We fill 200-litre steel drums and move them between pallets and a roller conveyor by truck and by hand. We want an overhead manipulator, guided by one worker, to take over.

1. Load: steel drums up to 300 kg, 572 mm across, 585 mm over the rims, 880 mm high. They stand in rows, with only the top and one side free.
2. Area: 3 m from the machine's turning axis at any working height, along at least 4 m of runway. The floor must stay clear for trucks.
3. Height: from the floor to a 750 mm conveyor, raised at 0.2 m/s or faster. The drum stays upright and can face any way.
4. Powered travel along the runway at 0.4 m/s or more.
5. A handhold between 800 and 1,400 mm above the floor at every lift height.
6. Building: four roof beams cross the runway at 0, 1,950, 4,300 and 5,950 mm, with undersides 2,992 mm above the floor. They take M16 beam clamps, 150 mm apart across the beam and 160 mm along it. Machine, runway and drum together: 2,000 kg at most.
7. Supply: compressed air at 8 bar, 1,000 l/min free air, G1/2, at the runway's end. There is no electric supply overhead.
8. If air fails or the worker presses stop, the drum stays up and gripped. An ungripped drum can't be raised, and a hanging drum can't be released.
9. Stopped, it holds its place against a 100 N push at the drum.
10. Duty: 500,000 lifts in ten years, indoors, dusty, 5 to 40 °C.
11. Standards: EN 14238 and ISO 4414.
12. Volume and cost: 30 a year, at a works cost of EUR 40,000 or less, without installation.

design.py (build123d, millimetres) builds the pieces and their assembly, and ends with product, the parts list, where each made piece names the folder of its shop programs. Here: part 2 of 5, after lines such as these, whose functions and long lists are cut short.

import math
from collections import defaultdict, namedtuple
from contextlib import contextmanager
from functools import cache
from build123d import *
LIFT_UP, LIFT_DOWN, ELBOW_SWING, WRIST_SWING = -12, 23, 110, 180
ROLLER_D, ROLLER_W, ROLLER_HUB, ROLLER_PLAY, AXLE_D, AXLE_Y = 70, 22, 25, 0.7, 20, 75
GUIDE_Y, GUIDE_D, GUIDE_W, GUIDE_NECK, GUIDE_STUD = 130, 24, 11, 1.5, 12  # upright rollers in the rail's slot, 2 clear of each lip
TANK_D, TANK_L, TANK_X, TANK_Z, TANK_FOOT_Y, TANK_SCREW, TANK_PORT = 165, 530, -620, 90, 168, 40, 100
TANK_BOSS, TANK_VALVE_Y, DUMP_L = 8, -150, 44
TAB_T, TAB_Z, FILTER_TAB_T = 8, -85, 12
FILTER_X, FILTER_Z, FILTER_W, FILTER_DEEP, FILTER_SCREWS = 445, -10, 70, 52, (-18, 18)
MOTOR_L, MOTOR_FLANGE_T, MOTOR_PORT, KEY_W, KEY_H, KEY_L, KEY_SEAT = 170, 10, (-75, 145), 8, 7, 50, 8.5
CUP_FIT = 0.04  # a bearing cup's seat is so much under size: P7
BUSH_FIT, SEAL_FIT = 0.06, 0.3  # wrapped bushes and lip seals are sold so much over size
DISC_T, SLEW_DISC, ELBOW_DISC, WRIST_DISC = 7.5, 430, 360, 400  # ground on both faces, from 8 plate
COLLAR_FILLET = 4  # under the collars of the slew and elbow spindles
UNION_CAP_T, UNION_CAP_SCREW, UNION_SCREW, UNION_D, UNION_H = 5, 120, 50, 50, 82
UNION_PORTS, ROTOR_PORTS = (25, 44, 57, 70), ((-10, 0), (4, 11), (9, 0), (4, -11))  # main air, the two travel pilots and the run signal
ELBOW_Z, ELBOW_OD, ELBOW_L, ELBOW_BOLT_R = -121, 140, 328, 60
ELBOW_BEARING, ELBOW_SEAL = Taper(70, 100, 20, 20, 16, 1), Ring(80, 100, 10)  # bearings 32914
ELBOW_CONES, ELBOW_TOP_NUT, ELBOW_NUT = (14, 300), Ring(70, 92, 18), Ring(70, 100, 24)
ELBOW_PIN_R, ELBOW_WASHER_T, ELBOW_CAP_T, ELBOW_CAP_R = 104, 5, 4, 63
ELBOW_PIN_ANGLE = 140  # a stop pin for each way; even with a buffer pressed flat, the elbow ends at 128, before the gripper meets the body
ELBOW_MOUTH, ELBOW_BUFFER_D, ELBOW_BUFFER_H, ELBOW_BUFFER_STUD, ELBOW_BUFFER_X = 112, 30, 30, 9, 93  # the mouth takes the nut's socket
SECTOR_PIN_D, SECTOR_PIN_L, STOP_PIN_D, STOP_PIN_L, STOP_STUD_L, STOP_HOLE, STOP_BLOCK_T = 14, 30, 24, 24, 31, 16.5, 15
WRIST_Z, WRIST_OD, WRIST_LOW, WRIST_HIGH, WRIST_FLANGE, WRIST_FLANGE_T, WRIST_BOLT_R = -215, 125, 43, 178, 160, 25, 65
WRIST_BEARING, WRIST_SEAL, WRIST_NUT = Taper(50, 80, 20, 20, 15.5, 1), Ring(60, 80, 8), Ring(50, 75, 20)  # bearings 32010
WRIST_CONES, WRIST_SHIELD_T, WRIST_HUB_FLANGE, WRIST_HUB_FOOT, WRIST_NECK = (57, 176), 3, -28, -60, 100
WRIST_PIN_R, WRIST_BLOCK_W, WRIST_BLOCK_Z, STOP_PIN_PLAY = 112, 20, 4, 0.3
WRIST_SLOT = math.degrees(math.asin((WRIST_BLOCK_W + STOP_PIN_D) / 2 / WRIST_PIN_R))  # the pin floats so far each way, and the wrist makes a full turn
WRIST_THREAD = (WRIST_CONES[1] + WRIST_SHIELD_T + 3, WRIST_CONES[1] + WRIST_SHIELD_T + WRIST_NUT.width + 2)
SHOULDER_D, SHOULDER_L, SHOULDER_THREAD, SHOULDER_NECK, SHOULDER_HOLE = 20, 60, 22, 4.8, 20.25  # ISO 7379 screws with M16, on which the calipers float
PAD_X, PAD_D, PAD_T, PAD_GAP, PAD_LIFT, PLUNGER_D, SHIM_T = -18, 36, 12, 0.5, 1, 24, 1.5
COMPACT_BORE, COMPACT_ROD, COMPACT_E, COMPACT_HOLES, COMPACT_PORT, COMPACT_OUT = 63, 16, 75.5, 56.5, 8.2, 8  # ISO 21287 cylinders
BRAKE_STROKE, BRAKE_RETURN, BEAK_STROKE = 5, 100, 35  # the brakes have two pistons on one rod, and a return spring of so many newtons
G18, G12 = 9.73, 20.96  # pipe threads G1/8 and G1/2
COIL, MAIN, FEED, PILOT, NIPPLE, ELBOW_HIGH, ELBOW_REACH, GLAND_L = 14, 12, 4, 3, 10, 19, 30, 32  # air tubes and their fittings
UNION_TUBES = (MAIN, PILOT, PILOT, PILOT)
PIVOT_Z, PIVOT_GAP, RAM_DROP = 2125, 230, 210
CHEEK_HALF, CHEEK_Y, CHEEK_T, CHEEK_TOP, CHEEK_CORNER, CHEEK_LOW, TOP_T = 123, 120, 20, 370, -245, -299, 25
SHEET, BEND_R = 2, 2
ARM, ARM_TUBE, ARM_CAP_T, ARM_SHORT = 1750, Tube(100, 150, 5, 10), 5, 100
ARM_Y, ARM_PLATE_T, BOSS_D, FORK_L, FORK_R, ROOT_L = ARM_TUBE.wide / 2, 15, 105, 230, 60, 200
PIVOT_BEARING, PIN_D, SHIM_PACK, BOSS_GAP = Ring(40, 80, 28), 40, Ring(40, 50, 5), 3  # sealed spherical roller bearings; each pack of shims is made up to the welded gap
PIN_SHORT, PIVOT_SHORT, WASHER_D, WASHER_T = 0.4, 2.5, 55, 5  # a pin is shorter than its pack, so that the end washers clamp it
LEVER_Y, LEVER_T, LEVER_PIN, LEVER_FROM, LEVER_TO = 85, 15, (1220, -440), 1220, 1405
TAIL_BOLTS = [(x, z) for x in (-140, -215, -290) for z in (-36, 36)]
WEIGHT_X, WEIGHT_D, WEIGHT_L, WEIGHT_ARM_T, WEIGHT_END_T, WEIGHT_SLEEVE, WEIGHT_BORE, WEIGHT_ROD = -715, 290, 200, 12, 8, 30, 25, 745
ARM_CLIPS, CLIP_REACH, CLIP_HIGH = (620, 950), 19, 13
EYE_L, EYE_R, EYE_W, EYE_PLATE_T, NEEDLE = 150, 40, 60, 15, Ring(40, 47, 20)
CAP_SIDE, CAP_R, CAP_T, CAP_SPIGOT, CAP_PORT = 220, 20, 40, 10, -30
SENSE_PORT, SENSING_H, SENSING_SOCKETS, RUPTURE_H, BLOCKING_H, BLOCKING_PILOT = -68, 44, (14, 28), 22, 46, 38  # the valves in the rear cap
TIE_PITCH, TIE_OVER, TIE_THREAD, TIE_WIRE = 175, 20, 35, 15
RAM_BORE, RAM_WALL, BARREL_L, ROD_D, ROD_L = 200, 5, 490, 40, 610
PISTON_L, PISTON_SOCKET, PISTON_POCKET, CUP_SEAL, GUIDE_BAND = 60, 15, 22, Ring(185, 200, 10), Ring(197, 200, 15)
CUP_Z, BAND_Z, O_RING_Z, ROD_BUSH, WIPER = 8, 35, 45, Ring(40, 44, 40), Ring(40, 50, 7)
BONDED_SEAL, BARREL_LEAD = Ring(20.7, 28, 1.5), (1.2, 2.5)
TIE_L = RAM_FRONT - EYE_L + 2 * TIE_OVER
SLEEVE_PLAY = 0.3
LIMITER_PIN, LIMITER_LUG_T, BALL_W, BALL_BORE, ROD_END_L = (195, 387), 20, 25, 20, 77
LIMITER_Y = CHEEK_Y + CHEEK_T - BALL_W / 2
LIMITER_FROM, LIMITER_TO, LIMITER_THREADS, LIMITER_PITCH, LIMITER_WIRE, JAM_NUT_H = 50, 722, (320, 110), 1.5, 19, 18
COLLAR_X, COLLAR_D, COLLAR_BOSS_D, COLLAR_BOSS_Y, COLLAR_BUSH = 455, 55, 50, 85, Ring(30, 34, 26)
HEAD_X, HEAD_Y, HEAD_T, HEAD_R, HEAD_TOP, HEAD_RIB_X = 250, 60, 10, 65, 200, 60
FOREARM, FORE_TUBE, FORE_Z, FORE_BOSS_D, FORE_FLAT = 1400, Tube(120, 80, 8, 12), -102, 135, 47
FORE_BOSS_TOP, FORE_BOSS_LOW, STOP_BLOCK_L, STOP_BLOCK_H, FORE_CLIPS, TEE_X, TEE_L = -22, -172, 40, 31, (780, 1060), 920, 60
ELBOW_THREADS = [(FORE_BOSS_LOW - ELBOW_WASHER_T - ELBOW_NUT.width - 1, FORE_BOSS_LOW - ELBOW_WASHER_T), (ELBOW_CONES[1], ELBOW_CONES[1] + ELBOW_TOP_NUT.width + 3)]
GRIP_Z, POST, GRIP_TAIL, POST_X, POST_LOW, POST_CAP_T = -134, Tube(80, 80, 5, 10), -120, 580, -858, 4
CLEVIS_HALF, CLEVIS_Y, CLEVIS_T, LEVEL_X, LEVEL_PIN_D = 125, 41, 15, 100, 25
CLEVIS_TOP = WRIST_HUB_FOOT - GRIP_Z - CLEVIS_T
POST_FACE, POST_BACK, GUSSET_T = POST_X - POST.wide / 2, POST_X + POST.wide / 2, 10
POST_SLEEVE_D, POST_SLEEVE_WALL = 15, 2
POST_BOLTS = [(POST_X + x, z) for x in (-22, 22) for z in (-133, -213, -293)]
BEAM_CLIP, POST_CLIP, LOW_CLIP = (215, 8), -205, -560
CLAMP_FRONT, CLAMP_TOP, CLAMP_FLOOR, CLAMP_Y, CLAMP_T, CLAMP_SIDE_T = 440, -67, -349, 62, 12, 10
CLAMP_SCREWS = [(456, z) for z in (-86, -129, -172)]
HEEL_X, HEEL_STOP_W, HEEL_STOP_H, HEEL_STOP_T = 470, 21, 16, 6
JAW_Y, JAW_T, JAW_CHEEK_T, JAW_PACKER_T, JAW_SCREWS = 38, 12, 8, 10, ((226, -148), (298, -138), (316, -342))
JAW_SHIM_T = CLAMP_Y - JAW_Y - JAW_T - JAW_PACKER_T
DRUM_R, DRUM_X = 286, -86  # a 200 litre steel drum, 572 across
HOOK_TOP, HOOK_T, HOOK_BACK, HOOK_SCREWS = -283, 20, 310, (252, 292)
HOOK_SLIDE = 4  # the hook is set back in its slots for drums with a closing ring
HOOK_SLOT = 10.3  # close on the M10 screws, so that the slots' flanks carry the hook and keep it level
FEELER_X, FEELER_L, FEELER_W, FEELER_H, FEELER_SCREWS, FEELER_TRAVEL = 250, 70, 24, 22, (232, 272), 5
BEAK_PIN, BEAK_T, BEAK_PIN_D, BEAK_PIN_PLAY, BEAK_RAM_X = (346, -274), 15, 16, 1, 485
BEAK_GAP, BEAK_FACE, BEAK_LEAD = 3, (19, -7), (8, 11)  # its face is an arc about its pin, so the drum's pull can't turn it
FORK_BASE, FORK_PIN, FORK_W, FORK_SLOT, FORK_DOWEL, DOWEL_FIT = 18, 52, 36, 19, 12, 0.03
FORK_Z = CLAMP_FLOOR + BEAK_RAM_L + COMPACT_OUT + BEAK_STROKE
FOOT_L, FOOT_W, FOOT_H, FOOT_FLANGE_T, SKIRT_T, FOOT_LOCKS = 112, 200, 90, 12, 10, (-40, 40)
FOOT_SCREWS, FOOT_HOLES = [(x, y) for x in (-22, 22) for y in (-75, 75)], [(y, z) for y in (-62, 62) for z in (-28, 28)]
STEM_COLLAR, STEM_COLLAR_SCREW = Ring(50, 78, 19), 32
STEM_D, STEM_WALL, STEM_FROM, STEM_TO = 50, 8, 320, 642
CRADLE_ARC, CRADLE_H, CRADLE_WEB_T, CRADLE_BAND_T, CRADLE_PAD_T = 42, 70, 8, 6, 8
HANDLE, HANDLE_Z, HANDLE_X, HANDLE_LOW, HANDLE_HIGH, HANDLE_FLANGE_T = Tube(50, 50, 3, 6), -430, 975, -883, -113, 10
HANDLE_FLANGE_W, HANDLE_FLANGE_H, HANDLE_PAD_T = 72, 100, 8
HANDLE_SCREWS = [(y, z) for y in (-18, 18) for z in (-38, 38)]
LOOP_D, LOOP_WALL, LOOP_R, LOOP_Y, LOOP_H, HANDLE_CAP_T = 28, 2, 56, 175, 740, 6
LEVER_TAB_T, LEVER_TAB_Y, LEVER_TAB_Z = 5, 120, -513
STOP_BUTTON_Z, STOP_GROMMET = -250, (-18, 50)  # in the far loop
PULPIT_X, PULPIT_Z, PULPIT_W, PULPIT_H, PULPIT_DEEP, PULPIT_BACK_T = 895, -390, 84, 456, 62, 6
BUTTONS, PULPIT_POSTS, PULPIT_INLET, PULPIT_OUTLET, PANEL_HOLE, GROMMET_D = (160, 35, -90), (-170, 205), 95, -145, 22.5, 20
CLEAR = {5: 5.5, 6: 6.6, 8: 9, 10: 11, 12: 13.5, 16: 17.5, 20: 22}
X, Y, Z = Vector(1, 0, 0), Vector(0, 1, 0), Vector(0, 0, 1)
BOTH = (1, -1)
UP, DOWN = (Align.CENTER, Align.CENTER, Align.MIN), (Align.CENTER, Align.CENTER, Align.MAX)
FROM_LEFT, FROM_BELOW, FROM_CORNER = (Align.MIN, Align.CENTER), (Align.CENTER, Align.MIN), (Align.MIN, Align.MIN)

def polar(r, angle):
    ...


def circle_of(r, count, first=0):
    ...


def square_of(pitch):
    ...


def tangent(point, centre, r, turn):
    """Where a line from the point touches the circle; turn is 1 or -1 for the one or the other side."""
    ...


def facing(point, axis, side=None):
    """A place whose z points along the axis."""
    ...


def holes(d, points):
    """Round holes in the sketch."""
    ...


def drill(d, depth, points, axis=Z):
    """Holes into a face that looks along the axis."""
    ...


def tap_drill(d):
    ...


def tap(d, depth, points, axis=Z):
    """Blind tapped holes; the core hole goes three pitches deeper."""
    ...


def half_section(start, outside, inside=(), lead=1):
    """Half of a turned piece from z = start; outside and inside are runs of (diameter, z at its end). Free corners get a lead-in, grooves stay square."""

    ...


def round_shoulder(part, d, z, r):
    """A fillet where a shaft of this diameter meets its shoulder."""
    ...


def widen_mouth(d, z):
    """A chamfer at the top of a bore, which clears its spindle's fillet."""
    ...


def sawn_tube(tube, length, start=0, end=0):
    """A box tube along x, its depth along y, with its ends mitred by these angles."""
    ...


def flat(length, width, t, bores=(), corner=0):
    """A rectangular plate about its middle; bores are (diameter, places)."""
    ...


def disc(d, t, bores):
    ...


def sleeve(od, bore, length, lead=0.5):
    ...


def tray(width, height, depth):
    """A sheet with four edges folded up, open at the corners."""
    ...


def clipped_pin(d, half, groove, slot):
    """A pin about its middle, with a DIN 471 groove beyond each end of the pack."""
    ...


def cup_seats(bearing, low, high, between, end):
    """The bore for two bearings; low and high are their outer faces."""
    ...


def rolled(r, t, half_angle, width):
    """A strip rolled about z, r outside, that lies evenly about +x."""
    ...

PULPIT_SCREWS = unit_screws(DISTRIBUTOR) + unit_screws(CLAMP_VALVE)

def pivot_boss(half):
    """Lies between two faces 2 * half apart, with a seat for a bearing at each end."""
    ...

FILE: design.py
@cache
def make_lever_plate():
    """Welded to the upper arm; it passes the lower arm and takes the piston rod."""
    top, front, rear = ARM_TUBE.deep / 2, (LEVER_TO, -85), (LEVER_FROM, -110)
    toe, heel = [Vector(LEVER_PIN) + Vector(polar(55, angle)) for angle in (-32, 168)]
    with BuildPart() as plate:
        with BuildSketch():
            with BuildLine():
                Polyline(rear, (LEVER_FROM, top), (LEVER_TO, top), front)
                RadiusArc(front, toe, 750)
                ThreePointArc(toe, Vector(LEVER_PIN) + Vector(polar(55, -110)), heel)
                RadiusArc(heel, rear, -1300)
            make_face()
            with BuildLine():
                Polyline((1272, -300), (1280, -75), (1338, -75))
                RadiusArc((1338, -75), (1288, -304), 600)
                Line((1288, -304), (1272, -300))
            make_face(mode=Mode.SUBTRACT)
            holes(PIN_D, [LEVER_PIN])
        extrude(amount=LEVER_T)
    return plate.part


@cache
def make_lever_pad():
    return flat(LEVER_TO - LEVER_FROM, ARM_TUBE.deep - 2 * ARM_TUBE.corner, LEVER_Y - ARM_Y)


def pivot_pin(half, short):
    """Ground shafting, h6, tapped M10 at both ends."""
    end = half - short / 2
    with BuildPart() as pin:
        revolve(half_section(-end, [(PIN_D, end)]), axis=Axis.Z)
        for s in BOTH:
            tap(10, 23, [(0, 0, s * end)], s * Z)
    return pin.part


@cache
def make_body_pin():
    return pivot_pin(CHEEK_Y + CHEEK_T, PIVOT_SHORT)


@cache
def make_head_pin():
    return pivot_pin(ARM_Y + ARM_PLATE_T, PIVOT_SHORT)


@cache
def make_lever_pin():
    return pivot_pin(LEVER_Y + LEVER_T, PIN_SHORT)


def bearing_spacer(half):
    """Stands between a pivot's inner rings, so that the end screws don't load the rollers."""
    return sleeve(SHIM_PACK.od, PIN_D + 0.3, 2 * (half - SHIM_PACK.width - PIVOT_BEARING.width))


@cache
def make_arm_spacer():
    return bearing_spacer(CHEEK_Y)


@cache
def make_head_spacer():
    return bearing_spacer(ARM_Y)


@cache
def make_end_washer():
    return disc(WASHER_D, WASHER_T, [(CLEAR[10], [(0, 0)])])


# Counterweight


@cache
def make_weight_arm():
    """Bolted to the lower arm's tail, and clamped between the weights."""
    centre, crest, crook = (WEIGHT_X, 0), (-540, 150), (-520, 35)
    with BuildPart() as plate:
        with BuildSketch() as outline:
            Polygon((-120, -56), (-120, 56), (-325, 56), crest, tangent(crest, centre, 100, 1), tangent(crook, centre, 100, -1), crook, (-335, -56), align=None)
            fillet([v for v in outline.vertices() if -600 < v.X < -300], 60)
            with Locations(centre):
                Circle(100)
            holes(WEIGHT_BORE, [centre])
            holes(CLEAR[12], TAIL_BOLTS)
        extrude(amount=WEIGHT_ARM_T)
    return plate.part


def weight(length):
    with BuildPart() as drum:
        revolve(half_section(0, [(WEIGHT_D, length)], lead=2), axis=Axis.Z)
        drill(WEIGHT_BORE, length, [(0, 0, length)])
    return drum.part


@cache
def make_middle_weight():
    return weight(2 * (ARM_Y + ARM_PLATE_T))


@cache
def make_outer_weight():
    return weight(WEIGHT_L)


@cache
def make_weight_end_plate():
    return disc(WEIGHT_D - 6, WEIGHT_END_T, [(WEIGHT_BORE, [(0, 0)])])


@cache
def make_weight_sleeve():
    return sleeve(45, WEIGHT_BORE, WEIGHT_SLEEVE)


# Lift cylinder


@cache
def make_cylinder_eye():
    with BuildPart() as eye:
        with BuildSketch():
            Circle(EYE_R)
            Rectangle(EYE_L, 2 * EYE_R, align=FROM_LEFT)
            holes(NEEDLE.od - CUP_FIT, [(0, 0)])
        extrude(amount=EYE_W / 2, both=True)
        tap(20, 40, [(EYE_L, 0, 0)], X)
    return eye.part


@cache
def make_eye_plate():
    return flat(CAP_SIDE, CAP_SIDE, EYE_PLATE_T, [(CLEAR[16], square_of(TIE_PITCH)), (21, [(0, 0)])], CAP_R)


def cylinder_cap():
    """A square cap with a spigot, an O-ring groove and a G1/2 port."""
    top = CAP_T + CAP_SPIGOT
    with BuildPart() as cap:
        with BuildSketch():
            RectangleRounded(CAP_SIDE, CAP_SIDE, CAP_R)
            holes(CLEAR[16], square_of(TIE_PITCH))
        extrude(amount=CAP_T)
        revolve(half_section(CAP_T, [(RAM_BORE - 0.2, O_RING_Z - 2), (RAM_BORE - 5, O_RING_Z + 2), (RAM_BORE - 0.2, top)], lead=0.5), axis=Axis.Z)
        Cylinder(RAM_BORE / 2 - 0.1, CAP_T + 1, align=UP)
        port = [(CAP_PORT, CAP_SIDE / 2, CAP_T / 2)]
        drill(G12, 14, port, Y)
        drill(tap_drill(G12), 50, port, Y)
        drill(14, top - CAP_T / 2, [(CAP_PORT, 72, top)])
    return cap.part


@cache
def make_rear_cap():
    with BuildPart() as cap:
        add(cylinder_cap())
        drill(34, 22, [(0, 0, 0)], -Z)  # room for the eye's screw
        port = [(SENSE_PORT, CAP_SIDE / 2, CAP_T / 2)]  # for the load sensing valve
        drill(G18, 9, port, Y)
        drill(tap_drill(G18), 60, port, Y)
        drill(5, CAP_T / 2 + CAP_SPIGOT, [(SENSE_PORT, 56, CAP_T + CAP_SPIGOT)])
    return cap.part


@cache
def make_front_cap():
    """Its port only breathes, through a silencer: the cylinder is single-acting."""
    top = CAP_T + CAP_SPIGOT
    with BuildPart() as cap:
        add(cylinder_cap())
        drill(ROD_D + 1, top, [(0, 0, top)])
        drill(ROD_BUSH.od, ROD_BUSH.width, [(0, 0, top)])
        drill(WIPER.od, WIPER.width, [(0, 0, 0)], -Z)
        for x, d in ((5, 8), (35, 12), (68, 10)):  # for lifting eyes and clips
            tap(d, 14, [(x, CAP_SIDE / 2, CAP_T / 2)], Y)
    return cap.part


@cache
def make_barrel():
    """Each mouth has a lead-in for the seals."""
    r, (wider, deep) = RAM_BORE / 2, BARREL_LEAD
    with BuildPart() as barrel:
        with BuildSketch(Plane.XZ):
            Polygon((r + wider, 0), (r + RAM_WALL, 0), (r + RAM_WALL, BARREL_L), (r + wider, BARREL_L), (r, BARREL_L - deep), (r, deep), align=None)
        revolve(axis=Axis.Z)
    return barrel.part


def threaded_rod(d, shank, length, threads):
    """Wire with a thread rolled on each end."""
    with BuildPart() as rod:
        Cylinder(shank / 2, length, align=UP)
        Cylinder(d / 2, threads[0], align=UP)
        with Locations((0, 0, length)):
            Cylinder(d / 2, threads[1], align=DOWN)
    return rod.part


@cache
def make_tie_rod():
    return threaded_rod(16, TIE_WIRE, TIE_L, (TIE_THREAD, TIE_THREAD))


@cache
def make_piston():
    d = RAM_BORE - 0.8
    outside = [(d, CUP_Z), (CUP_SEAL.bore, CUP_Z + CUP_SEAL.width + 0.2), (d, BAND_Z), (GUIDE_BAND.bore, BAND_Z + GUIDE_BAND.width), (d, PISTON_L)]
    with BuildPart() as piston:
        revolve(half_section(0, outside, [(32, PISTON_POCKET), (21, PISTON_L - PISTON_SOCKET), (ROD_D + 0.05, PISTON_L)]), axis=Axis.Z)
    return piston.part


@cache
def make_piston_rod():
    with BuildPart() as rod:
        Cylinder(ROD_D / 2, ROD_L, align=UP)
        tap(20, 38, [(0, 0, ROD_L)])
        tap(20, 38, [(0, 0, 0)], -Z)
    return rod.part


@cache
def make_rear_sleeve():
    return sleeve(50, PIN_D + 0.3, CHEEK_Y - EYE_W / 2 - SLEEVE_PLAY)


@cache
def make_front_sleeve():
    return sleeve(70, PIN_D + 0.3, LEVER_Y - EYE_W / 2 - SLEEVE_PLAY)


# Lift limiter


@cache
def make_limiter_rod():
    return threaded_rod(20, LIMITER_WIRE, LIMITER_TO - LIMITER_FROM, LIMITER_THREADS)


@cache
def make_limiter_pin():
    end = BALL_W + LIMITER_LUG_T - PIN_SHORT
    with BuildPart() as pin:
        revolve(half_section(-5, [(26, 0), (BALL_BORE - 0.03, end)], lead=0.5), axis=Axis.Z)
        tap(10, 20, [(0, 0, end)])
    return pin.part


@cache
def make_limiter_collar():
    """The rod slides through its head; its stem turns in the lower arm."""
    shoulder, groove = [s * (COLLAR_BOSS_Y + 2.2) - LIMITER_Y for s in BOTH]
    stem = COLLAR_BUSH.bore - 0.05
    with BuildPart() as collar:
        revolve(half_section(groove - 5, [(stem, groove - 1.6), (28.6, groove), (stem, shoulder), (COLLAR_D, COLLAR_D / 2)]), axis=Axis.Z)
        drill(20.25, COLLAR_D, [(0, COLLAR_D / 2, 0)], Y)
    return collar.part


@cache
def make_collar_boss():
    seat = COLLAR_BOSS_Y - COLLAR_BUSH.width
    seats = [(COLLAR_BUSH.od, -seat), (31, seat), (COLLAR_BUSH.od, COLLAR_BOSS_Y)]
    with BuildPart() as boss:
        revolve(half_section(-COLLAR_BOSS_Y, [(COLLAR_BOSS_D - 0.2, ARM_Y), (70, COLLAR_BOSS_Y)], seats, 0.5), axis=Axis.Z)
    return boss.part


# Elbow head


@cache
def make_head_plate():
    front = HEAD_X - math.sqrt((ELBOW_OD / 2) ** 2 - HEAD_Y**2)
    upper, shoulder = (0, PIVOT_GAP), (140, HEAD_TOP)
    with BuildPart() as plate:
        with BuildSketch():
            Polygon((0, -HEAD_R), (front, -HEAD_R), (front, HEAD_TOP), shoulder, tangent(shoulder, upper, HEAD_R, 1), (-HEAD_R, PIVOT_GAP), (-HEAD_R, 0), align=None)
            with Locations((0, 0), upper):
                Circle(HEAD_R)
            holes(BOSS_D + 0.4, [(0, 0), upper])
        extrude(amount=HEAD_T)
    return plate.part


@cache
def make_head_boss():
    return pivot_boss(ARM_Y)


@cache
def make_head_rib():
    with BuildPart() as plate:
        with BuildSketch():
            with Locations((HEAD_RIB_X, 0)):
                Rectangle(HEAD_X - HEAD_RIB_X, 2 * HEAD_Y, align=FROM_LEFT)
            holes(ELBOW_OD, [(HEAD_X, 0)])
        extrude(amount=HEAD_T)
    return plate.part


@cache
def make_head_back():
    return flat(2 * HEAD_Y, PIVOT_GAP - 20, HEAD_T)


@cache
def make_elbow_housing():
    seats = [*cup_seats(ELBOW_BEARING, *ELBOW_CONES, 90, ELBOW_CONES[1] - 2), (ELBOW_MOUTH, ELBOW_L)]
    with BuildPart() as housing:
        revolve(half_section(0, [(ELBOW_OD, ELBOW_L)], seats), axis=Axis.Z)
        tap(8, 15, [(x, y, 0) for x, y in circle_of(ELBOW_BOLT_R, 6, 30)], -Z)
        tap(5, 11, [(x, y, ELBOW_L) for x, y in circle_of(ELBOW_CAP_R, 3)])
    return housing.part


@cache
def make_elbow_cap():
    return disc(ELBOW_OD, ELBOW_CAP_T, [(CLEAR[5], circle_of(ELBOW_CAP_R, 3))])


@cache
def make_elbow_disc():
    return disc(ELBOW_DISC, DISC_T, [(ELBOW_SEAL.bore + 4, [(0, 0)]), (CLEAR[8], circle_of(ELBOW_BOLT_R, 6, 30)), (STOP_HOLE, circle_of(ELBOW_PIN_R, 9, ELBOW_PIN_ANGLE))])


@cache
def make_elbow_spindle():
    """M70 x 2 at both ends."""
    d, ((end, foot), (high, top)) = ELBOW_BEARING.bore, ELBOW_THREADS
    outside = [(d, foot), (d - 3, foot + 4), (d, FORE_BOSS_TOP), (100, -10), (ELBOW_SEAL.bore, ELBOW_CONES[0]), (d, high - 4), (d - 3, high), (d, top)]
    with BuildPart() as spindle:
        revolve(half_section(end, outside, lead=1.5), axis=Axis.Z)
        round_shoulder(spindle, d, FORE_BOSS_TOP, COLLAR_FILLET)
        round_shoulder(spindle, d, ELBOW_CONES[0], ELBOW_BEARING.corner)
    return spindle.part


@cache
def make_elbow_washer():
    return disc(110, ELBOW_WASHER_T, [(ELBOW_BEARING.bore + 0.5, [(0, 0)])])


# Forearm


def flatted_boss(d, low, high, bores):
    """A round boss with a flat toward +x, on which the forearm's tube is welded."""
    with BuildPart() as boss:
        revolve(half_section(low, [(d, high)], bores), axis=Axis.Z)
        split(bisect_by=Plane.YZ.offset(FORE_FLAT), keep=Keep.BOTTOM)
    return boss.part


@cache
def make_forearm_boss():
    with BuildPart() as boss:
        add(flatted_boss(FORE_BOSS_D, FORE_BOSS_LOW, FORE_BOSS_TOP, [(ELBOW_BEARING.bore, FORE_BOSS_TOP)]))
        widen_mouth(ELBOW_BEARING.bore, FORE_BOSS_TOP)
    return boss.part


@cache
def make_wrist_housing():
    return flatted_boss(WRIST_OD, WRIST_LOW, WRIST_HIGH, cup_seats(WRIST_BEARING, *WRIST_CONES, 70, WRIST_HIGH))


@cache
def make_forearm_tube():
    with BuildPart() as tube:
        add(sawn_tube(FORE_TUBE, FOREARM - 2 * FORE_FLAT))
        drill(5, FORE_TUBE.wall, [(x - FORE_FLAT, FORE_TUBE.deep / 2, -CLIP_REACH) for x in (*FORE_CLIPS, TEE_X)], Y)
        drill(6, FORE_TUBE.wall, [(FOREARM / 2, -FORE_TUBE.deep / 2, 0)], -Y)  # a vent for welding
    return tube.part


STOP_BLOCK_W = 2 * (polar(ELBOW_PIN_R, ELBOW_PIN_ANGLE - ELBOW_SWING)[1] - ELBOW_BUFFER_H) - STOP_PIN_D


@cache
def make_stop_block():
    """Stands along the forearm, with a buffer on each side for the elbow's stop pins."""
    return flat(STOP_BLOCK_L, STOP_BLOCK_H, round(STOP_BLOCK_W, 3), [(8, [(0, 0)])])


@cache
def make_wrist_stop():
    """Hangs under the forearm, in the way of the wrist disc's pin."""
    tip, root = WRIST_BLOCK_W / 2, FORE_Z - FORE_TUBE.deep / 2 - WRIST_Z
    flank = [(tip, WRIST_BLOCK_Z), (tip, WRIST_BLOCK_Z + STOP_PIN_L), (FORE_TUBE.wide / 2 - FORE_TUBE.corner, root)]
    with BuildPart() as plate:
        with BuildSketch():
            Polygon(*flank, *[(-x, y) for x, y in flank[::-1]], align=None)
        extrude(amount=STOP_BLOCK_T)
    return plate.part


# Wrist


@cache
def make_wrist_spindle():
    """M50 x 1.5 at the top; the pilot below centres the disc and the hub."""
    d, (thread, top) = WRIST_BEARING.bore, WRIST_THREAD
    outside = [(d - 0.05, 0), (WRIST_FLANGE, WRIST_FLANGE_T), (WRIST_SEAL.bore, WRIST_CONES[0]), (d, thread - 3), (d - 2.4, thread), (d, top)]
    with BuildPart() as spindle:
        revolve(half_section(-16, outside), axis=Axis.Z)
        round_shoulder(spindle, d, WRIST_CONES[0], WRIST_BEARING.corner)
        drill(CLEAR[12], WRIST_FLANGE_T, [(x, y, WRIST_FLANGE_T) for x, y in circle_of(WRIST_BOLT_R, 6)])
    return spindle.part


@cache
def make_wrist_shield():
    return disc(WRIST_BEARING.od - 2, WRIST_SHIELD_T, [(WRIST_BEARING.bore + 0.4, [(0, 0)])])


@cache
def make_wrist_disc():
    with BuildPart() as plate:
        with BuildSketch():
            Circle(WRIST_DISC / 2)
            holes(WRIST_BEARING.bore + 0.3, [(0, 0)])
            holes(CLEAR[12], circle_of(WRIST_BOLT_R, 6))
            holes(CLEAR[8], circle_of(WRIST_PIN_R, 12)[1:])
            SlotArc(Edge.make_circle(WRIST_PIN_R, start_angle=-WRIST_SLOT, end_angle=WRIST_SLOT), 16 + STOP_PIN_PLAY, mode=Mode.SUBTRACT)
        extrude(amount=DISC_T)
    return plate.part


@cache
def make_wrist_hub():
    with BuildPart() as hub:
        revolve(half_section(WRIST_HUB_FOOT, [(WRIST_NECK, WRIST_HUB_FLANGE), (WRIST_FLANGE, -DISC_T)], [(WRIST_BEARING.bore, -DISC_T)]), axis=Axis.Z)
        drill(12, -DISC_T - WRIST_HUB_FLANGE, [(x, y, -DISC_T) for x, y in circle_of(WRIST_BOLT_R, 6)])
    return hub.part


@cache
def make_hub_rib():
    with BuildPart() as rib:
        with BuildSketch():
            Polygon((0, 2), (2, 0), (27, 0), (27, WRIST_HUB_FLANGE - WRIST_HUB_FOOT), (2, WRIST_HUB_FLANGE - WRIST_HUB_FOOT), (0, WRIST_HUB_FLANGE - WRIST_HUB_FOOT - 2), align=None)
        extrude(amount=GUSSET_T)
    return rib.part


@cache
def make_clevis_top():
    return flat(2 * CLEVIS_HALF, 2 * (CLEVIS_Y + CLEVIS_T), CLEVIS_T, [(12, [(s * LEVEL_X, 0) for s in BOTH]), (20, [(0, 0)])])


@cache
def make_clevis_side():
    with BuildPart() as plate:
        with BuildSketch():
            Polygon((CLEVIS_HALF, CLEVIS_TOP), (-CLEVIS_HALF, CLEVIS_TOP), (-CLEVIS_HALF, -22), (-100, -44), (38, -44), (CLEVIS_HALF, 40), align=None)
            holes(LEVEL_PIN_D, [(0, 0)])
        extrude(amount=CLEVIS_T)
    return plate.part


@cache
def make_levelling_pin():
    end = 2 * (CLEVIS_Y + CLEVIS_T) - PIN_SHORT
    with BuildPart() as pin:
        revolve(half_section(-5, [(WASHER_D, 0), (LEVEL_PIN_D - 0.05, end)]), axis=Axis.Z)
        tap(10, 23, [(0, 0, end)])
    return pin.part


# Gripper frame


@cache
def make_gripper_beam():
    with BuildPart() as tube:
        add(sawn_tube(POST, POST_FACE - GRIP_TAIL))
        drill(LEVEL_PIN_D, POST.wide, [(-GRIP_TAIL, 0, POST.wide / 2)])
        drill(5, POST.wall, [(BEAM_CLIP[0] - GRIP_TAIL, BEAM_CLIP[1], POST.wide / 2)])
    return tube.part


@cache
def make_corner_gusset():
    high = POST.deep / 2
    with BuildPart() as plate:
        with BuildSketch():
            Polygon((405, -high), (505, -high), (POST_FACE, -64), (POST_FACE, -315), (POST_BACK, -315), (POST_BACK, high), (405, high), align=None)
            holes(CLEAR[10], POST_BOLTS)
        extrude(amount=GUSSET_T)
    return plate.part


@cache
def make_post():
    """Along x from its foot; y points to the drum."""
    with BuildPart() as tube:
        add(sawn_tube(POST, POST.deep / 2 - POST_CAP_T - POST_LOW))
        drill(POST_SLEEVE_D + 0.25, POST.wide, [(z - POST_LOW, POST_X - x, POST.wide / 2) for x, z in POST_BOLTS])
        drill(5, POST.wall, [(POST_CLIP - POST_LOW, -POST.deep / 2, 0)], -Y)
        drill(5, POST.wall, [(LOW_CLIP - POST_LOW, 0, -POST.wide / 2)], -Z)
    return tube.part


@cache
def make_post_sleeve():
    """Welded through the post and ground flush, so that the gussets' bolts don't crush it."""
    return disc(POST_SLEEVE_D, POST.wide, [(POST_SLEEVE_D - 2 * POST_SLEEVE_WALL, [(0, 0)])])


@cache
def make_post_cap():
    return flat(POST.deep - 4, POST.wide - 4, POST_CAP_T, corner=POST.corner - 2)


@cache
def make_clamp_back():
    return flat(2 * CLAMP_Y, CLAMP_TOP - CLAMP_FLOOR + CLAMP_T, CLAMP_T)


@cache
def make_clamp_side():
    with BuildPart() as plate:
        with BuildSketch():
            with Locations((CLAMP_FRONT, CLAMP_FLOOR - CLAMP_T)):
                Rectangle(POST_FACE - 6 - CLAMP_FRONT, CLAMP_TOP - CLAMP_FLOOR + CLAMP_T, align=FROM_CORNER)
            with Locations((BEAK_RAM_X - 2, -276)):
                RectangleRounded(42, 146, 5, mode=Mode.SUBTRACT)
            holes(CLEAR[10], CLAMP_SCREWS)
        extrude(amount=CLAMP_SIDE_T)
    return plate.part


@cache
def make_clamp_floor():
    with BuildPart() as plate:
        with BuildSketch():
            with Locations((CLAMP_FRONT - BEAK_RAM_X, 0)):
                Rectangle(POST_FACE - CLAMP_T - CLAMP_FRONT, 2 * CLAMP_Y, align=FROM_LEFT)
            holes(CLEAR[8], square_of(COMPACT_HOLES))
        extrude(amount=CLAMP_T)
    return plate.part


@cache
def make_heel_stop():
    return flat(HEEL_STOP_W, HEEL_STOP_H, HEEL_STOP_T)


# Rim clamp

JAW_HEEL = [(CLAMP_FRONT, CLAMP_FLOOR), (HEEL_X, CLAMP_FLOOR), (HEEL_X, CLAMP_TOP - 3), (CLAMP_FRONT, CLAMP_TOP - 3), (CLAMP_FRONT, -107)]
HOOK_HOLES = [(x, HOOK_TOP - HOOK_T / 2) for x in HOOK_SCREWS]


def hook_slots():
    with Locations(*[(x + HOOK_SLIDE / 2, z) for x, z in HOOK_HOLES]):
        SlotCenterToCenter(HOOK_SLIDE, HOOK_SLOT, mode=Mode.SUBTRACT)


@cache
def make_jaw_frame():
    with BuildPart() as plate:
        with BuildSketch():
            Polygon(*JAW_HEEL, (213, -134), (213, -254), (226, -267), (247, -368), align=None)
            holes(10, CLAMP_SCREWS)
            hook_slots()
            holes(6, JAW_SCREWS)
            holes(BEAK_PIN_D, [BEAK_PIN])
            with Locations((265, -205)):
                RectangleRounded(50, 64, 12, 6, mode=Mode.SUBTRACT)
        extrude(amount=JAW_T)
    return plate.part


@cache
def make_jaw_cheek():
    with BuildPart() as plate:
        with BuildSketch() as outline:
            Polygon((208, -128), (208, -255), (222, -268), (244, -373), (337, -360), (312, -115), align=None)
            fillet(outline.vertices(), 6)
            hook_slots()
            holes(CLEAR[6], JAW_SCREWS)
            with Locations((265, -205)):
                RectangleRounded(62, 76, 14, 6, mode=Mode.SUBTRACT)
        extrude(amount=JAW_CHEEK_T)
    return plate.part

@cache
def make_jaw_packer():
    with BuildPart() as plate:
        with BuildSketch():
            Polygon(*JAW_HEEL, (346, -114), (371, -357), align=None)
            holes(CLEAR[10], CLAMP_SCREWS)
            with Locations((400, -232)):
                SlotOverall(150, 22, 96, mode=Mode.SUBTRACT)
        extrude(amount=JAW_PACKER_T)
    return plate.part


@cache
def make_jaw_shim():
    """Chosen from 0.5 to 3, to fill the welded gap between the clamp's sides."""
    with BuildPart() as shim:
        with BuildSketch():
            Polygon(*JAW_HEEL[:4], align=None)
            holes(CLEAR[10], CLAMP_SCREWS)
        extrude(amount=JAW_SHIM_T)
    return shim.part


@cache
def make_rim_hook():
    """Its nose has the drum's curve and goes under the rolled rim."""
    with BuildPart() as hook:
        with BuildSketch() as outline:
            with Locations((180, 0)):
                Rectangle(HOOK_BACK - 180, 2 * JAW_Y, align=FROM_LEFT)
                Rectangle(34, 120, align=FROM_LEFT)
            holes(2 * DRUM_R, [(DRUM_X, 0)])
            fillet([v for v in outline.vertices() if abs(abs(v.Y) - JAW_Y) < 0.1 and v.X < 220], 8)
        extrude(amount=HOOK_T)
        for s in BOTH:
            tap(10, 23, [(x, s * JAW_Y, HOOK_T / 2) for x in HOOK_SCREWS], s * Y)
        tap(5, 10, [(x, 0, 0) for x in FEELER_SCREWS], -Z)
    return hook.part


BEAK_REACH, BEAK_RISE = BEAK_RAM_X - BEAK_PIN[0], FORK_Z + FORK_PIN - BEAK_PIN[1]  # from the beak's pin to the fork's, shut
BEAK_REACH_OPEN = math.sqrt(BEAK_REACH**2 + (BEAK_RISE - BEAK_STROKE) ** 2 - BEAK_RISE**2)
BEAK_SWING = math.degrees(math.atan2(BEAK_RISE, BEAK_REACH_OPEN) - math.atan2(BEAK_RISE - BEAK_STROKE, BEAK_REACH))


@cache
def make_beak():
    """About its pin: the tip comes down inside the drum's rim and draws it in, and the fork's pin runs in a slot that lies square to its rod."""
    r, knee = BEAK_PIN[0] + BEAK_GAP - DRUM_X - DRUM_R, Vector(BEAK_REACH_OPEN - 20, BEAK_RISE)
    high, low = [Vector(-math.sqrt(r**2 - z**2), z) for z in BEAK_FACE]
    tip = low - Vector(BEAK_LEAD)
    with BuildPart() as beak:
        with BuildSketch():
            with BuildLine():
                Polyline((0, -16), (-43, 5), (-98, 35))
                RadiusArc((-98, 35), high, -42)
                ThreePointArc(high, (-r, 0), low)
                Polyline(low, tip, (-r - 14, tip.Y))
                ThreePointArc((-r - 14, tip.Y), (-r - 33, 42), (-r - 14, 101))
                Polyline((-r - 14, 101), (-113, 101), (20, 12), (0, -16))
            make_face()
            Circle(24)
            SlotCenterPoint(knee / 2, knee, 40)
            SlotCenterPoint(((knee.X + BEAK_REACH) / 2, BEAK_RISE), (BEAK_REACH + 1, BEAK_RISE), 34)
            SlotCenterPoint(((BEAK_REACH + BEAK_REACH_OPEN) / 2, BEAK_RISE), (BEAK_REACH + 1, BEAK_RISE), FORK_DOWEL + 0.2, mode=Mode.SUBTRACT)
            holes(BEAK_PIN_D + 2, [(0, 0)])
        extrude(amount=BEAK_T)
    return beak.part


@cache
def make_beak_pin():
    return clipped_pin(BEAK_PIN_D - 0.05, JAW_Y + JAW_T + BEAK_PIN_PLAY, 15.2, 1.1)


@cache
def make_beak_sleeve():
    return sleeve(25, BEAK_PIN_D + 0.25, JAW_Y - BEAK_T / 2 - SLEEVE_PLAY)


@cache
def make_beak_fork():
    top = FORK_PIN + 14
    with BuildPart() as fork:
        Box(25, FORK_W, top, align=UP)
        with Locations((0, 0, FORK_BASE)):
            Box(25, FORK_SLOT, top, align=UP, mode=Mode.SUBTRACT)
        drill(CLEAR[10], FORK_BASE, [(0, 0, FORK_BASE)])
        drill(FORK_DOWEL - DOWEL_FIT, FORK_W, [(0, FORK_W / 2, FORK_PIN)], Y)
    return fork.part


# Foot and cradle


@cache
def make_foot_flange():
    return flat(FOOT_L, FOOT_W, FOOT_FLANGE_T, [(CLEAR[10], FOOT_SCREWS)], 5)


@cache
def make_foot_skirt():
    half = FOOT_W / 2 - 6
    with BuildPart() as plate:
        with BuildSketch():
            with BuildLine():
                Polyline((-half, 14), (-half, 0), (half, 0), (half, 14))
                RadiusArc((half, 14), (28, 80), 90)
                Line((28, 80), (-28, 80))
                RadiusArc((-28, 80), (-half, 14), 90)
            make_face()
        extrude(amount=SKIRT_T)
    return plate.part


@cache
def make_foot_block():
    with BuildPart() as block:
        Box(FOOT_L, FOOT_W, FOOT_H)
        drill(STEM_D + 0.1, FOOT_L, [(FOOT_L / 2, 0, 0)], X)
        tap(10, 22, [(x, y, FOOT_H / 2) for x, y in FOOT_SCREWS])
        tap(8, 14, [(FOOT_L / 2, y, z) for y, z in FOOT_HOLES], X)
        locks = [(x, -FOOT_W / 2, 0) for x in FOOT_LOCKS]
        drill(8, FOOT_W / 2, locks, -Y)
        drill(CLEAR[8], 52, locks, -Y)
    return block.part


@cache
def make_cradle_stem():
    with BuildPart() as stem:
        with BuildSketch():
            Circle(STEM_D / 2)
            holes(STEM_D - 2 * STEM_WALL, [(0, 0)])
        extrude(amount=STEM_TO - STEM_FROM)
    return stem.part


@cache
def make_cradle_web():
    """About the drum's axis."""
    r, root, neck = DRUM_R + CRADLE_PAD_T + CRADLE_BAND_T, STEM_FROM - DRUM_X, STEM_FROM - DRUM_X + 80
    wing = [polar(r, CRADLE_ARC - 2), polar(r + 45, CRADLE_ARC - 2), (root - 40, 150), (neck, 48), (neck, STEM_D / 2), (root, STEM_D / 2)]
    with BuildPart() as plate:
        with BuildSketch():
            with BuildLine():
                Polyline(*wing, *[(x, -y) for x, y in wing[::-1]])
                ThreePointArc(polar(r, 2 - CRADLE_ARC), (r, 0), wing[0])
            make_face()
        extrude(amount=CRADLE_WEB_T)
    return plate.part


@cache
def make_cradle_band():
    return rolled(DRUM_R + CRADLE_PAD_T + CRADLE_BAND_T, CRADLE_BAND_T, CRADLE_ARC, CRADLE_H)


@cache
def make_cradle_pad():
    return rolled(DRUM_R + CRADLE_PAD_T, CRADLE_PAD_T, CRADLE_ARC, CRADLE_H)


# Handle


@cache
def make_handle_flange():
    return flat(HANDLE_FLANGE_W, HANDLE_FLANGE_H, HANDLE_FLANGE_T, [(CLEAR[6], HANDLE_SCREWS)], 6)


@cache
def make_handle_pad():
    return flat(HANDLE_FLANGE_W, HANDLE_FLANGE_H, HANDLE_PAD_T, [(6, HANDLE_SCREWS)], 6)


@cache
def make_handle_arm():
    return sawn_tube(HANDLE, HANDLE_X - HANDLE.deep / 2 - POST_BACK - HANDLE_PAD_T - HANDLE_FLANGE_T)


@cache
def make_handle_column():
    return sawn_tube(HANDLE, HANDLE_HIGH - HANDLE_LOW)


@cache
def make_handle_cap():
    return flat(HANDLE.deep, HANDLE.wide, HANDLE_CAP_T, [(6, [(0, 0)])], HANDLE.corner)


@cache
def make_handle_loop():
    reach = LOOP_Y - HANDLE.wide / 2
    with BuildPart() as loop:
        with BuildLine() as path:
            FilletPolyline((0, 0), (reach, 0), (reach, LOOP_H), (0, LOOP_H), radius=LOOP_R)
        with BuildSketch(Plane.YZ):
            Circle(LOOP_D / 2)
            Circle(LOOP_D / 2 - LOOP_WALL, mode=Mode.SUBTRACT)
        sweep(path=path.line)
    return loop.part


@cache
def make_lever_tab():
    with BuildPart() as plate:
        with BuildSketch():
            with Locations((HANDLE.wide / 2, 0)):
                Rectangle(LOOP_Y - LOOP_D / 2 - HANDLE.wide / 2, 44, align=FROM_LEFT)
            holes(PANEL_HOLE, [(LEVER_TAB_Y, 0)])
        extrude(amount=LEVER_TAB_T)
    return plate.part


@cache
def make_valve_box_back():
    return flat(PULPIT_W, PULPIT_H, PULPIT_BACK_T, [(5, [(0, y) for y in PULPIT_POSTS] + PULPIT_SCREWS), (GROMMET_D, [(0, PULPIT_OUTLET), STOP_GROMMET])], 4)


@cache
def make_valve_box():
    with BuildPart() as box:
        add(tray(PULPIT_W, PULPIT_H, PULPIT_DEEP))
        drill(PANEL_HOLE, SHEET, [(0, y, SHEET) for y in BUTTONS])
        drill(CLEAR[5], SHEET, [(0, y, SHEET) for y in PULPIT_POSTS])
        drill(25.5, SHEET, [(PULPIT_W / 2, PULPIT_INLET, PULPIT_DEEP / 2)], X)
        drill(25.5, SHEET, [(0, -PULPIT_H / 2, PULPIT_DEEP / 2)], -Y)
    return box.part


# Bought: screws and nuts

SOCKET_HEAD = {5: 8.5, 6: 10, 8: 13, 10: 16, 12: 18, 16: 24, 20: 30}
BUTTON_HEAD = {5: 9.5, 6: 10.5, 10: 17.5}
HEX_KEY = {5: 4, 6: 5, 8: 6, 10: 8, 12: 10, 16: 14, 20: 17}
ACROSS_FLATS = {5: 8, 6: 10, 8: 13, 10: 16, 12: 18, 16: 24, 20: 30, 24: 36}
HEX_HEAD = {8: 5.3, 10: 6.4, 12: 7.5, 16: 10, 20: 12.5}
NUT_H = {8: 6.8, 10: 8.4, 12: 10.8, 16: 14.8, 20: 18, 24: 21.5}


def hexagon(across, height, z=0, mode=Mode.ADD):
    with BuildSketch(Plane.XY.offset(z)) as section:
        RegularPolygon(across / 2, 6, major_radius=False)
    extrude(section.sketch, amount=height, mode=mode)


@cache
def make_cap_screw(d, length):
    with BuildPart() as screw:
        revolve(half_section(-length, [(d, 0), (SOCKET_HEAD[d], d)], lead=0.1 * d), axis=Axis.Z)
        hexagon(HEX_KEY[d], d / 2, d / 2, Mode.SUBTRACT)
    return screw.part


@cache
def make_button_screw(d, length):
    r, high = BUTTON_HEAD[d] / 2, 0.55 * d
    with BuildPart() as screw:
        with BuildSketch(Plane.XZ):
            with BuildLine():
                Polyline((0.4 * d, high), (0, high), (0, -length), (d / 2, -length), (d / 2, 0), (r, 0), (r, 0.08 * d))
                RadiusArc((r, 0.08 * d), (0.4 * d, high), -0.9 * d)
            make_face()
        revolve(axis=Axis.Z)
        hexagon(0.6 * d, 0.3 * d, high - 0.3 * d, Mode.SUBTRACT)
    return screw.part


@cache
def make_hex_bolt(d, length):
    with BuildPart() as bolt:
        Cylinder(d / 2, length, align=DOWN)
        hexagon(ACROSS_FLATS[d], HEX_HEAD[d])
    return bolt.part


@cache
def make_shoulder_screw():
    """Its shoulder stands on z = 0."""
    with BuildPart() as screw:
        revolve(half_section(-SHOULDER_THREAD, [(16, -SHOULDER_NECK), (13.2, 0), (SHOULDER_D, SHOULDER_L), (30, SHOULDER_L + 14)]), axis=Axis.Z)
        hexagon(10, 9, SHOULDER_L + 5, Mode.SUBTRACT)
    return screw.part


@cache
def make_nut(d, high=None, across=None):
    high = high or NUT_H[d]
    with BuildPart() as nut:
        hexagon(across or ACROSS_FLATS[d], high)
        drill(d, high, [(0, 0, high)])
    return nut.part


@cache
def make_nylon_nut(d):
    high = NUT_H[d] + 0.3 * d
    with BuildPart() as nut:
        hexagon(ACROSS_FLATS[d], NUT_H[d])
        Cylinder(0.45 * ACROSS_FLATS[d], high, align=UP)
        drill(d, high, [(0, 0, high)])
    return nut.part


@cache
def make_dome_nut():
    with BuildPart() as nut:
        Cylinder(14.25, 40, align=UP)
        fillet(nut.edges().sort_by(Axis.Z)[-1], 14)
        hexagon(ACROSS_FLATS[20], 16)
        drill(20, 24, [(0, 0, 0)], -Z)
    return nut.part


@cache
def make_stud(d, length):
    with BuildPart() as stud:
        Cylinder(d / 2, length, align=DOWN)
    return stud.part


@cache
def make_fork_dowel():
    with BuildPart() as dowel:
        revolve(half_section(0, [(FORK_DOWEL, FORK_W)], lead=1.2), axis=Axis.Z)
    return dowel.part


@cache
def make_shaft_nut(ring):
    with BuildPart() as nut:
        revolve(half_section(0, [(ring.od, ring.width)], [(ring.bore, ring.width)]), axis=Axis.Z)
        with PolarLocations(ring.od / 2, 4):
            Box(7, 8, ring.width, align=UP, mode=Mode.SUBTRACT)
    return nut.part


@cache
def make_standoff(d, length, stud):
    with BuildPart() as post:
        hexagon(ACROSS_FLATS[d], length)
        Cylinder(d / 2, stud, align=DOWN)
        drill(d, 2.5 * d, [(0, 0, length)])
    return post.part


@cache
def make_circlip(groove, t, lug):
    """DIN 471, as it sits in its groove."""
    with BuildPart() as ring:
        with BuildSketch():
            with Locations((0, 0.13 * lug)):
                Circle(groove / 2 + 0.52 * lug)
            with Locations((0, -groove / 2 - lug / 4)):
                RectangleRounded(3 * lug, 1.3 * lug, lug / 4)
            Circle(groove / 2, mode=Mode.SUBTRACT)
            Rectangle(0.9 * lug, groove, align=(Align.CENTER, Align.MAX), mode=Mode.SUBTRACT)
        extrude(amount=t)
    return ring.part


@cache
def make_key():
    with BuildPart() as key:
        with BuildSketch():
            SlotOverall(KEY_L, KEY_W)
        extrude(amount=KEY_H)
    return key.part


@cache
def make_shaft_collar():
    bore, od, width = STEM_COLLAR
    with BuildPart() as collar:
        revolve(half_section(0, [(od, width)], [(bore, width)]), axis=Axis.Z)
        Box(od, 2, width, align=(Align.MIN, Align.CENTER, Align.MIN), mode=Mode.SUBTRACT)
        for d, depth in ((14, od / 2 - 7), (8.5, od / 2), (8, od)):
            drill(d, depth, [(STEM_COLLAR_SCREW, od / 2, width / 2)], Y)
    return collar.part


# Bought: bearings and seals


def raceway(bearing, z):
    return bearing.od / 2 - 0.19 * (bearing.od - bearing.bore) + z * math.tan(math.radians(14))


def turned(*points):
    with BuildPart() as part:
        with BuildSketch(Plane.XZ):
            Polygon(*points, align=None)
        revolve(axis=Axis.Z)
    return part.part


@cache
def make_bearing_cup(bearing):
    """Its back lies on z = 0."""
    return turned((raceway(bearing, 0), 0), (bearing.od / 2, 0), (bearing.od / 2, bearing.cup), (raceway(bearing, bearing.cup), bearing.cup))


@cache
def make_bearing_cone(bearing):
    """The inner ring with its rollers and cage."""
    r, room, low = bearing.bore / 2, (bearing.od - bearing.bore) / 2, bearing.width - bearing.cone
    rollers = [(raceway(bearing, z) - 0.04, z) for z in (low + 1.5, bearing.cup)]
    return turned((r, low), (r + 0.2 * room, low), (r + 0.2 * room, low + 1.5), *rollers, (r + 0.45 * room, bearing.width - 2), (r + 0.45 * room, bearing.width),
                  (r + bearing.corner, bearing.width), (r, bearing.width - bearing.corner))


@cache
def make_spherical_outer():
    with BuildPart() as ring:
        add(make_ring(*PIVOT_BEARING))
        with Locations((0, 0, PIVOT_BEARING.width / 2)):
            Sphere(36, mode=Mode.SUBTRACT)
    return ring.part


@cache
def make_spherical_inner():
    """The inner ring with its rollers and seals."""
    bore, od, width = PIVOT_BEARING
    with BuildPart() as ring:
        revolve(half_section(0, [(SHIM_PACK.od + 2, 1), (od, width - 1), (SHIM_PACK.od + 2, width)], [(bore, width)], 0.5), axis=Axis.Z)
        with Locations((0, 0, width / 2)):
            Sphere(35.96, mode=Mode.INTERSECT)
    return ring.part


@cache
def make_ring(bore, od, width):
    return turned((bore / 2, 0), (od / 2, 0), (od / 2, width), (bore / 2, width))


@cache
def make_bush(bore, od, width):
    return make_ring(bore, od + BUSH_FIT, width)


@cache
def make_guide_band():
    with BuildPart() as band:
        add(make_ring(*GUIDE_BAND))
        Box(RAM_BORE, 3, GUIDE_BAND.width, align=(Align.MIN, Align.CENTER, Align.MIN), mode=Mode.SUBTRACT)
    return band.part


@cache
def make_needle_cup():
    with BuildPart() as cup:
        revolve(half_section(0, [(NEEDLE.od, NEEDLE.width)], [(41, 1), (45, NEEDLE.width - 1), (41, NEEDLE.width)], 0.3), axis=Axis.Z)
    return cup.part


@cache
def make_needle_set():
    return turned((NEEDLE.bore / 2, 1.1), (22.47, 1.1), (22.47, NEEDLE.width - 1.1), (NEEDLE.bore / 2, NEEDLE.width - 1.1))


@cache
def make_flanged_bush():
    bore, od, length = COLLAR_BUSH.bore, COLLAR_BUSH.od + BUSH_FIT, COLLAR_BUSH.width
    return turned((bore / 2, 2 - length), (od / 2, 2 - length), (od / 2, 0), (21, 0), (21, 2), (bore / 2, 2))


@cache
def make_lip_seal(ring):
    """Its open side looks to +z."""
    r, room, w = ring.bore / 2, (ring.od + SEAL_FIT - ring.bore) / 2, ring.width
    section = [(0.2, 0), (1, 0), (1, 1), (0.75, 1), (0.7, 0.35), (0.35, 0.35), (0.3, 1), (0.15, 1), (0, 0.85), (0, 0.65)]
    return turned(*[(r + x * room, z * w) for x, z in section])


@cache
def make_piston_seal():
    """A U-cup; its outer lip is pressed 0.9 into the bore."""
    r, room, w = CUP_SEAL.bore / 2, (CUP_SEAL.od - CUP_SEAL.bore) / 2, CUP_SEAL.width
    return turned((r, 0), (r + room - 0.6, 0), (r + room + 0.9, w - 1), (r + room - 1.5, w), (r + 0.6 * room, 0.4 * w), (r + 0.4 * room, 0.4 * w), (r + 2, w), (r, w))


@cache
def make_o_ring():
    with BuildPart() as ring:
        Torus((RAM_BORE - 5 + 3) / 2, 1.5)
    return ring.part


@cache
def make_roller():
    with BuildPart() as roller:
        tread = (ROLLER_HUB - ROLLER_W) / 2 + 1
        revolve(half_section(0, [(28, tread), (ROLLER_D, tread + ROLLER_W), (28, ROLLER_HUB)], [(AXLE_D, ROLLER_HUB)], 1), axis=Axis.Z)
    return roller.part


@cache
def make_guide_roller():
    with BuildPart() as roller:
        revolve(half_section(-GUIDE_STUD, [(8, 0), (13, GUIDE_NECK), (GUIDE_D, GUIDE_NECK + GUIDE_W)], lead=0.8), axis=Axis.Z)
        hexagon(4, 4, GUIDE_NECK + GUIDE_W - 4, Mode.SUBTRACT)
    return roller.part


@cache
def make_buffer(d, height, thread, stud):
    with BuildPart() as buffer:
        revolve(half_section(-stud, [(thread, 0), (d, height)]), axis=Axis.Z)
    return buffer.part


@cache
def make_rod_end():
    with BuildPart() as body:
        Cylinder(23, 18, rotation=(90, 0, 0))
        with Locations((0, 0, -ROD_END_L)):
            Cylinder(13.75, ROD_END_L - 32, align=UP)
            Cylinder(9, ROD_END_L - 19, align=UP)
        hexagon(30, 10, -ROD_END_L)
        drill(20, 33, [(0, 0, -ROD_END_L)], -Z)
        Sphere(17.5, mode=Mode.SUBTRACT)
    return body.part


@cache
def make_rod_end_ball():
    with BuildPart() as ball:
        Sphere(17.46)
        Box(40, BALL_W, 40, mode=Mode.INTERSECT)
        drill(BALL_BORE, BALL_W, [(0, BALL_W / 2, 0)], Y)
    return ball.part


# Bought: air


def nipple(d, point, way, length=NIPPLE):
    """A push-in socket for a tube of this diameter."""
    with Locations(facing(point, way)):
        Cylinder(d / 2 + 3, 2 * length)
    drill(d + 0.2, length, [Vector(point) + way * length], way)


@cache
def make_compact_body(length):
    """Its ports look to -y."""
    cap = 2 * COMPACT_PORT
    with BuildPart() as body:
        for z, side, high in ((0, COMPACT_E, cap), (cap, COMPACT_E - 0.6, length - 2 * cap), (length - cap, COMPACT_E, cap)):
            with BuildSketch(Plane.XY.offset(z)):
                RectangleRounded(side, side, 7.5)
                holes(6.8, square_of(COMPACT_HOLES))
            extrude(amount=high)
        with Locations(*[(*polar(COMPACT_E / 2, angle), length / 2) for angle in (0, 90, 180)]):
            Box(6, 6, length - 2 * cap, mode=Mode.SUBTRACT)
        drill(8, 16, [(x, y, 0) for x, y in square_of(COMPACT_HOLES)], -Z)
        drill(G18, 7.5, [(0, -COMPACT_E / 2, z) for z in (COMPACT_PORT, length - COMPACT_PORT)], -Y)
        drill(COMPACT_ROD + 0.1, length - cap, [(0, 0, length)])
    return body.part


@cache
def make_compact_rod(length):
    with BuildPart() as rod:
        revolve(half_section(2 * COMPACT_PORT, [(COMPACT_ROD, length + COMPACT_OUT)], lead=0.5), axis=Axis.Z)
        drill(10, 16, [(0, 0, length + COMPACT_OUT)])
    return rod.part


@cache
def make_brake_pad():
    """Its back lies on z = 0."""
    with BuildPart() as pad:
        Cylinder(PAD_D / 2, PAD_T, align=UP)
        drill(6, 8, [(0, 0, 0)], -Z)
    return pad.part


@cache
def make_flow_fitting():
    with BuildPart() as fitting:
        Cylinder(G18 / 2, 6, align=DOWN)
        hexagon(13, NIPPLE)
        nipple(FEED, (0, 0, NIPPLE), Z)
    return fitting.part


@cache
def make_silencer(thread):
    with BuildPart() as silencer:
        Cylinder(thread / 2, 6, align=DOWN)
        hexagon(thread + 3, 4)
        Cylinder(thread / 2, 7, align=UP)
    return silencer.part


def air_elbow(thread, length, tube):
    """The tube comes in from +x."""
    with BuildPart() as elbow:
        Cylinder(thread / 2, length, align=DOWN)
        hexagon(thread + 3, 7)
        Cylinder(tube / 2 + 4, ELBOW_HIGH + tube / 2 + 4, align=UP)
        nipple(tube, (ELBOW_REACH / 2, 0, ELBOW_HIGH), X, ELBOW_REACH / 2)
        drill(tube + 0.2, length, [(0, 0, -length)], -Z)
        drill(0.7 * tube, ELBOW_HIGH + 0.35 * tube, [(0, 0, 0)], -Z)
        drill(0.7 * tube, ELBOW_REACH, [(ELBOW_REACH, 0, ELBOW_HIGH)], X)
    return elbow.part


@cache
def make_rupture_valve():
    with BuildPart() as valve:
        Cylinder(G12 / 2, 9, align=DOWN)
        hexagon(27, RUPTURE_H)
        drill(MAIN, RUPTURE_H + 9, [(0, 0, RUPTURE_H)])
        drill(G12, 11, [(0, 0, RUPTURE_H)])
    return valve.part


@cache
def make_blocking_valve():
    """An elbow with a pilot head; the signal comes in from +x and goes on toward -y, and the button on top bleeds the cylinder."""
    with BuildPart() as valve:
        add(air_elbow(G12, 9, MAIN))
        with Locations((0, 0, ELBOW_HIGH + MAIN / 2 + 4)):
            Cylinder(12, BLOCKING_H - ELBOW_HIGH - MAIN / 2 - 4, align=UP)
        with Locations((0, 0, BLOCKING_H)):
            Cylinder(4, 3, align=UP)
        for way in (X, -Y):
            nipple(PILOT, way * 12 + Z * BLOCKING_PILOT, way)
    return valve.part


@cache
def make_sensing_valve():
    with BuildPart() as valve:
        Cylinder(G18 / 2, 6, align=DOWN)
        hexagon(19, 6)
        with Locations((0, 0, 6)):
            Cylinder(12, SENSING_H - 6, align=UP)
        for z in SENSING_SOCKETS:
            nipple(PILOT, (0, -12, z), -Y)
    return valve.part


@cache
def make_dump_valve():
    """The motor's tube leaves along z, and the signal comes in from +x."""
    with BuildPart() as valve:
        Cylinder(G12 / 2, 9, align=DOWN)
        Box(30, 30, DUMP_L, align=UP)
        nipple(MAIN, (0, 0, DUMP_L), Z)
        nipple(PILOT, (15, 0, DUMP_L / 2), X)
    return valve.part


@cache
def make_main_bulkhead():
    return air_elbow(G12, 16, MAIN)


@cache
def make_pilot_bulkhead():
    return air_elbow(G18, 16, PILOT)


@cache
def make_brake_bulkhead():
    return air_elbow(G18, 16, FEED)


@cache
def make_shut_off_valve():
    with BuildPart() as valve:
        Cylinder(G12 / 2, 20, align=DOWN)
        hexagon(30, 64)
        drill(COIL + 0.2, NIPPLE, [(0, 0, -20)], -Z)
        drill(G12, 14, [(0, 0, 64)])
        with Locations(facing((0, 0, 32), Y)):
            Cylinder(7, 34, align=UP)
        with Locations((0, 34, 22)):
            Box(18, 4, 100, align=UP)
    return valve.part


@cache
def make_filter_regulator():
    """Its back lies on z = 0, its knob points to +y."""
    middle = FILTER_DEEP / 2
    with BuildPart() as unit:
        Box(FILTER_W, 56, FILTER_DEEP, align=UP)
        with Locations(facing((0, 0, middle), Y)):
            Cylinder(25, 100, align=UP)
            Cylinder(24, 140, align=DOWN)
        fillet(unit.edges().filter_by(GeomType.CIRCLE).group_by(Axis.Y)[0], 18)
        for s, d in zip(BOTH, (MAIN, COIL)):
            nipple(d, (s * FILTER_W / 2, 0, middle), s * X)
        drill(8.4, FILTER_DEEP, [(x, 0, FILTER_DEEP) for x in FILTER_SCREWS])
    return unit.part


@cache
def make_reservoir():
    """Lies along y on two legs, with its safety valve on the shoulder and its drain below."""
    r, foot = TANK_D / 2, TAB_Z + TAB_T - TANK_Z
    with BuildPart() as tank:
        Cylinder(r, TANK_L, rotation=(90, 0, 0))
        fillet(tank.edges().filter_by(GeomType.CIRCLE), r - 12)
        for s in BOTH:
            with Locations((0, s * TANK_FOOT_Y, foot)):
                Box(2 * TANK_SCREW + 24, 36, 10, align=UP)
                Box(50, 6, 10 - r - foot, align=UP)
            drill(8, 10, [(x * TANK_SCREW, s * TANK_FOOT_Y, foot) for x in BOTH], -Z)
            nipple(MAIN, (r, s * TANK_PORT, 0), X)
        with Locations(facing((0, TANK_L / 2, 0), Y)):
            Cylinder(15, 2 * TANK_BOSS)
        drill(G12, 12, [(0, TANK_L / 2 + TANK_BOSS, 0)], Y)
        for way, y, length in (((X * 2 + Z).normalized(), TANK_VALVE_Y, 40), (-Z, 0, 25)):
            with Locations(facing(way * r + Y * y, way, Y)):
                Cylinder(11, 2 * TANK_BOSS)
                Cylinder(7, length, align=UP)
    return tank.part


@cache
def make_union_case():
    with BuildPart() as case:
        with BuildSketch():
            SlotCenterPoint((0, 0), (0, UNION_SCREW), 14)
            holes(CLEAR[5], [(0, s * UNION_SCREW) for s in BOTH])
        extrude(amount=5)
        Cylinder(UNION_D / 2, UNION_H, align=UP)
        for d, z in zip(UNION_TUBES, UNION_PORTS):
            nipple(d, (-UNION_D / 2, 0, z), -X)
        drill(30.1, UNION_H - 5, [(0, 0, 0)], -Z)
    return case.part
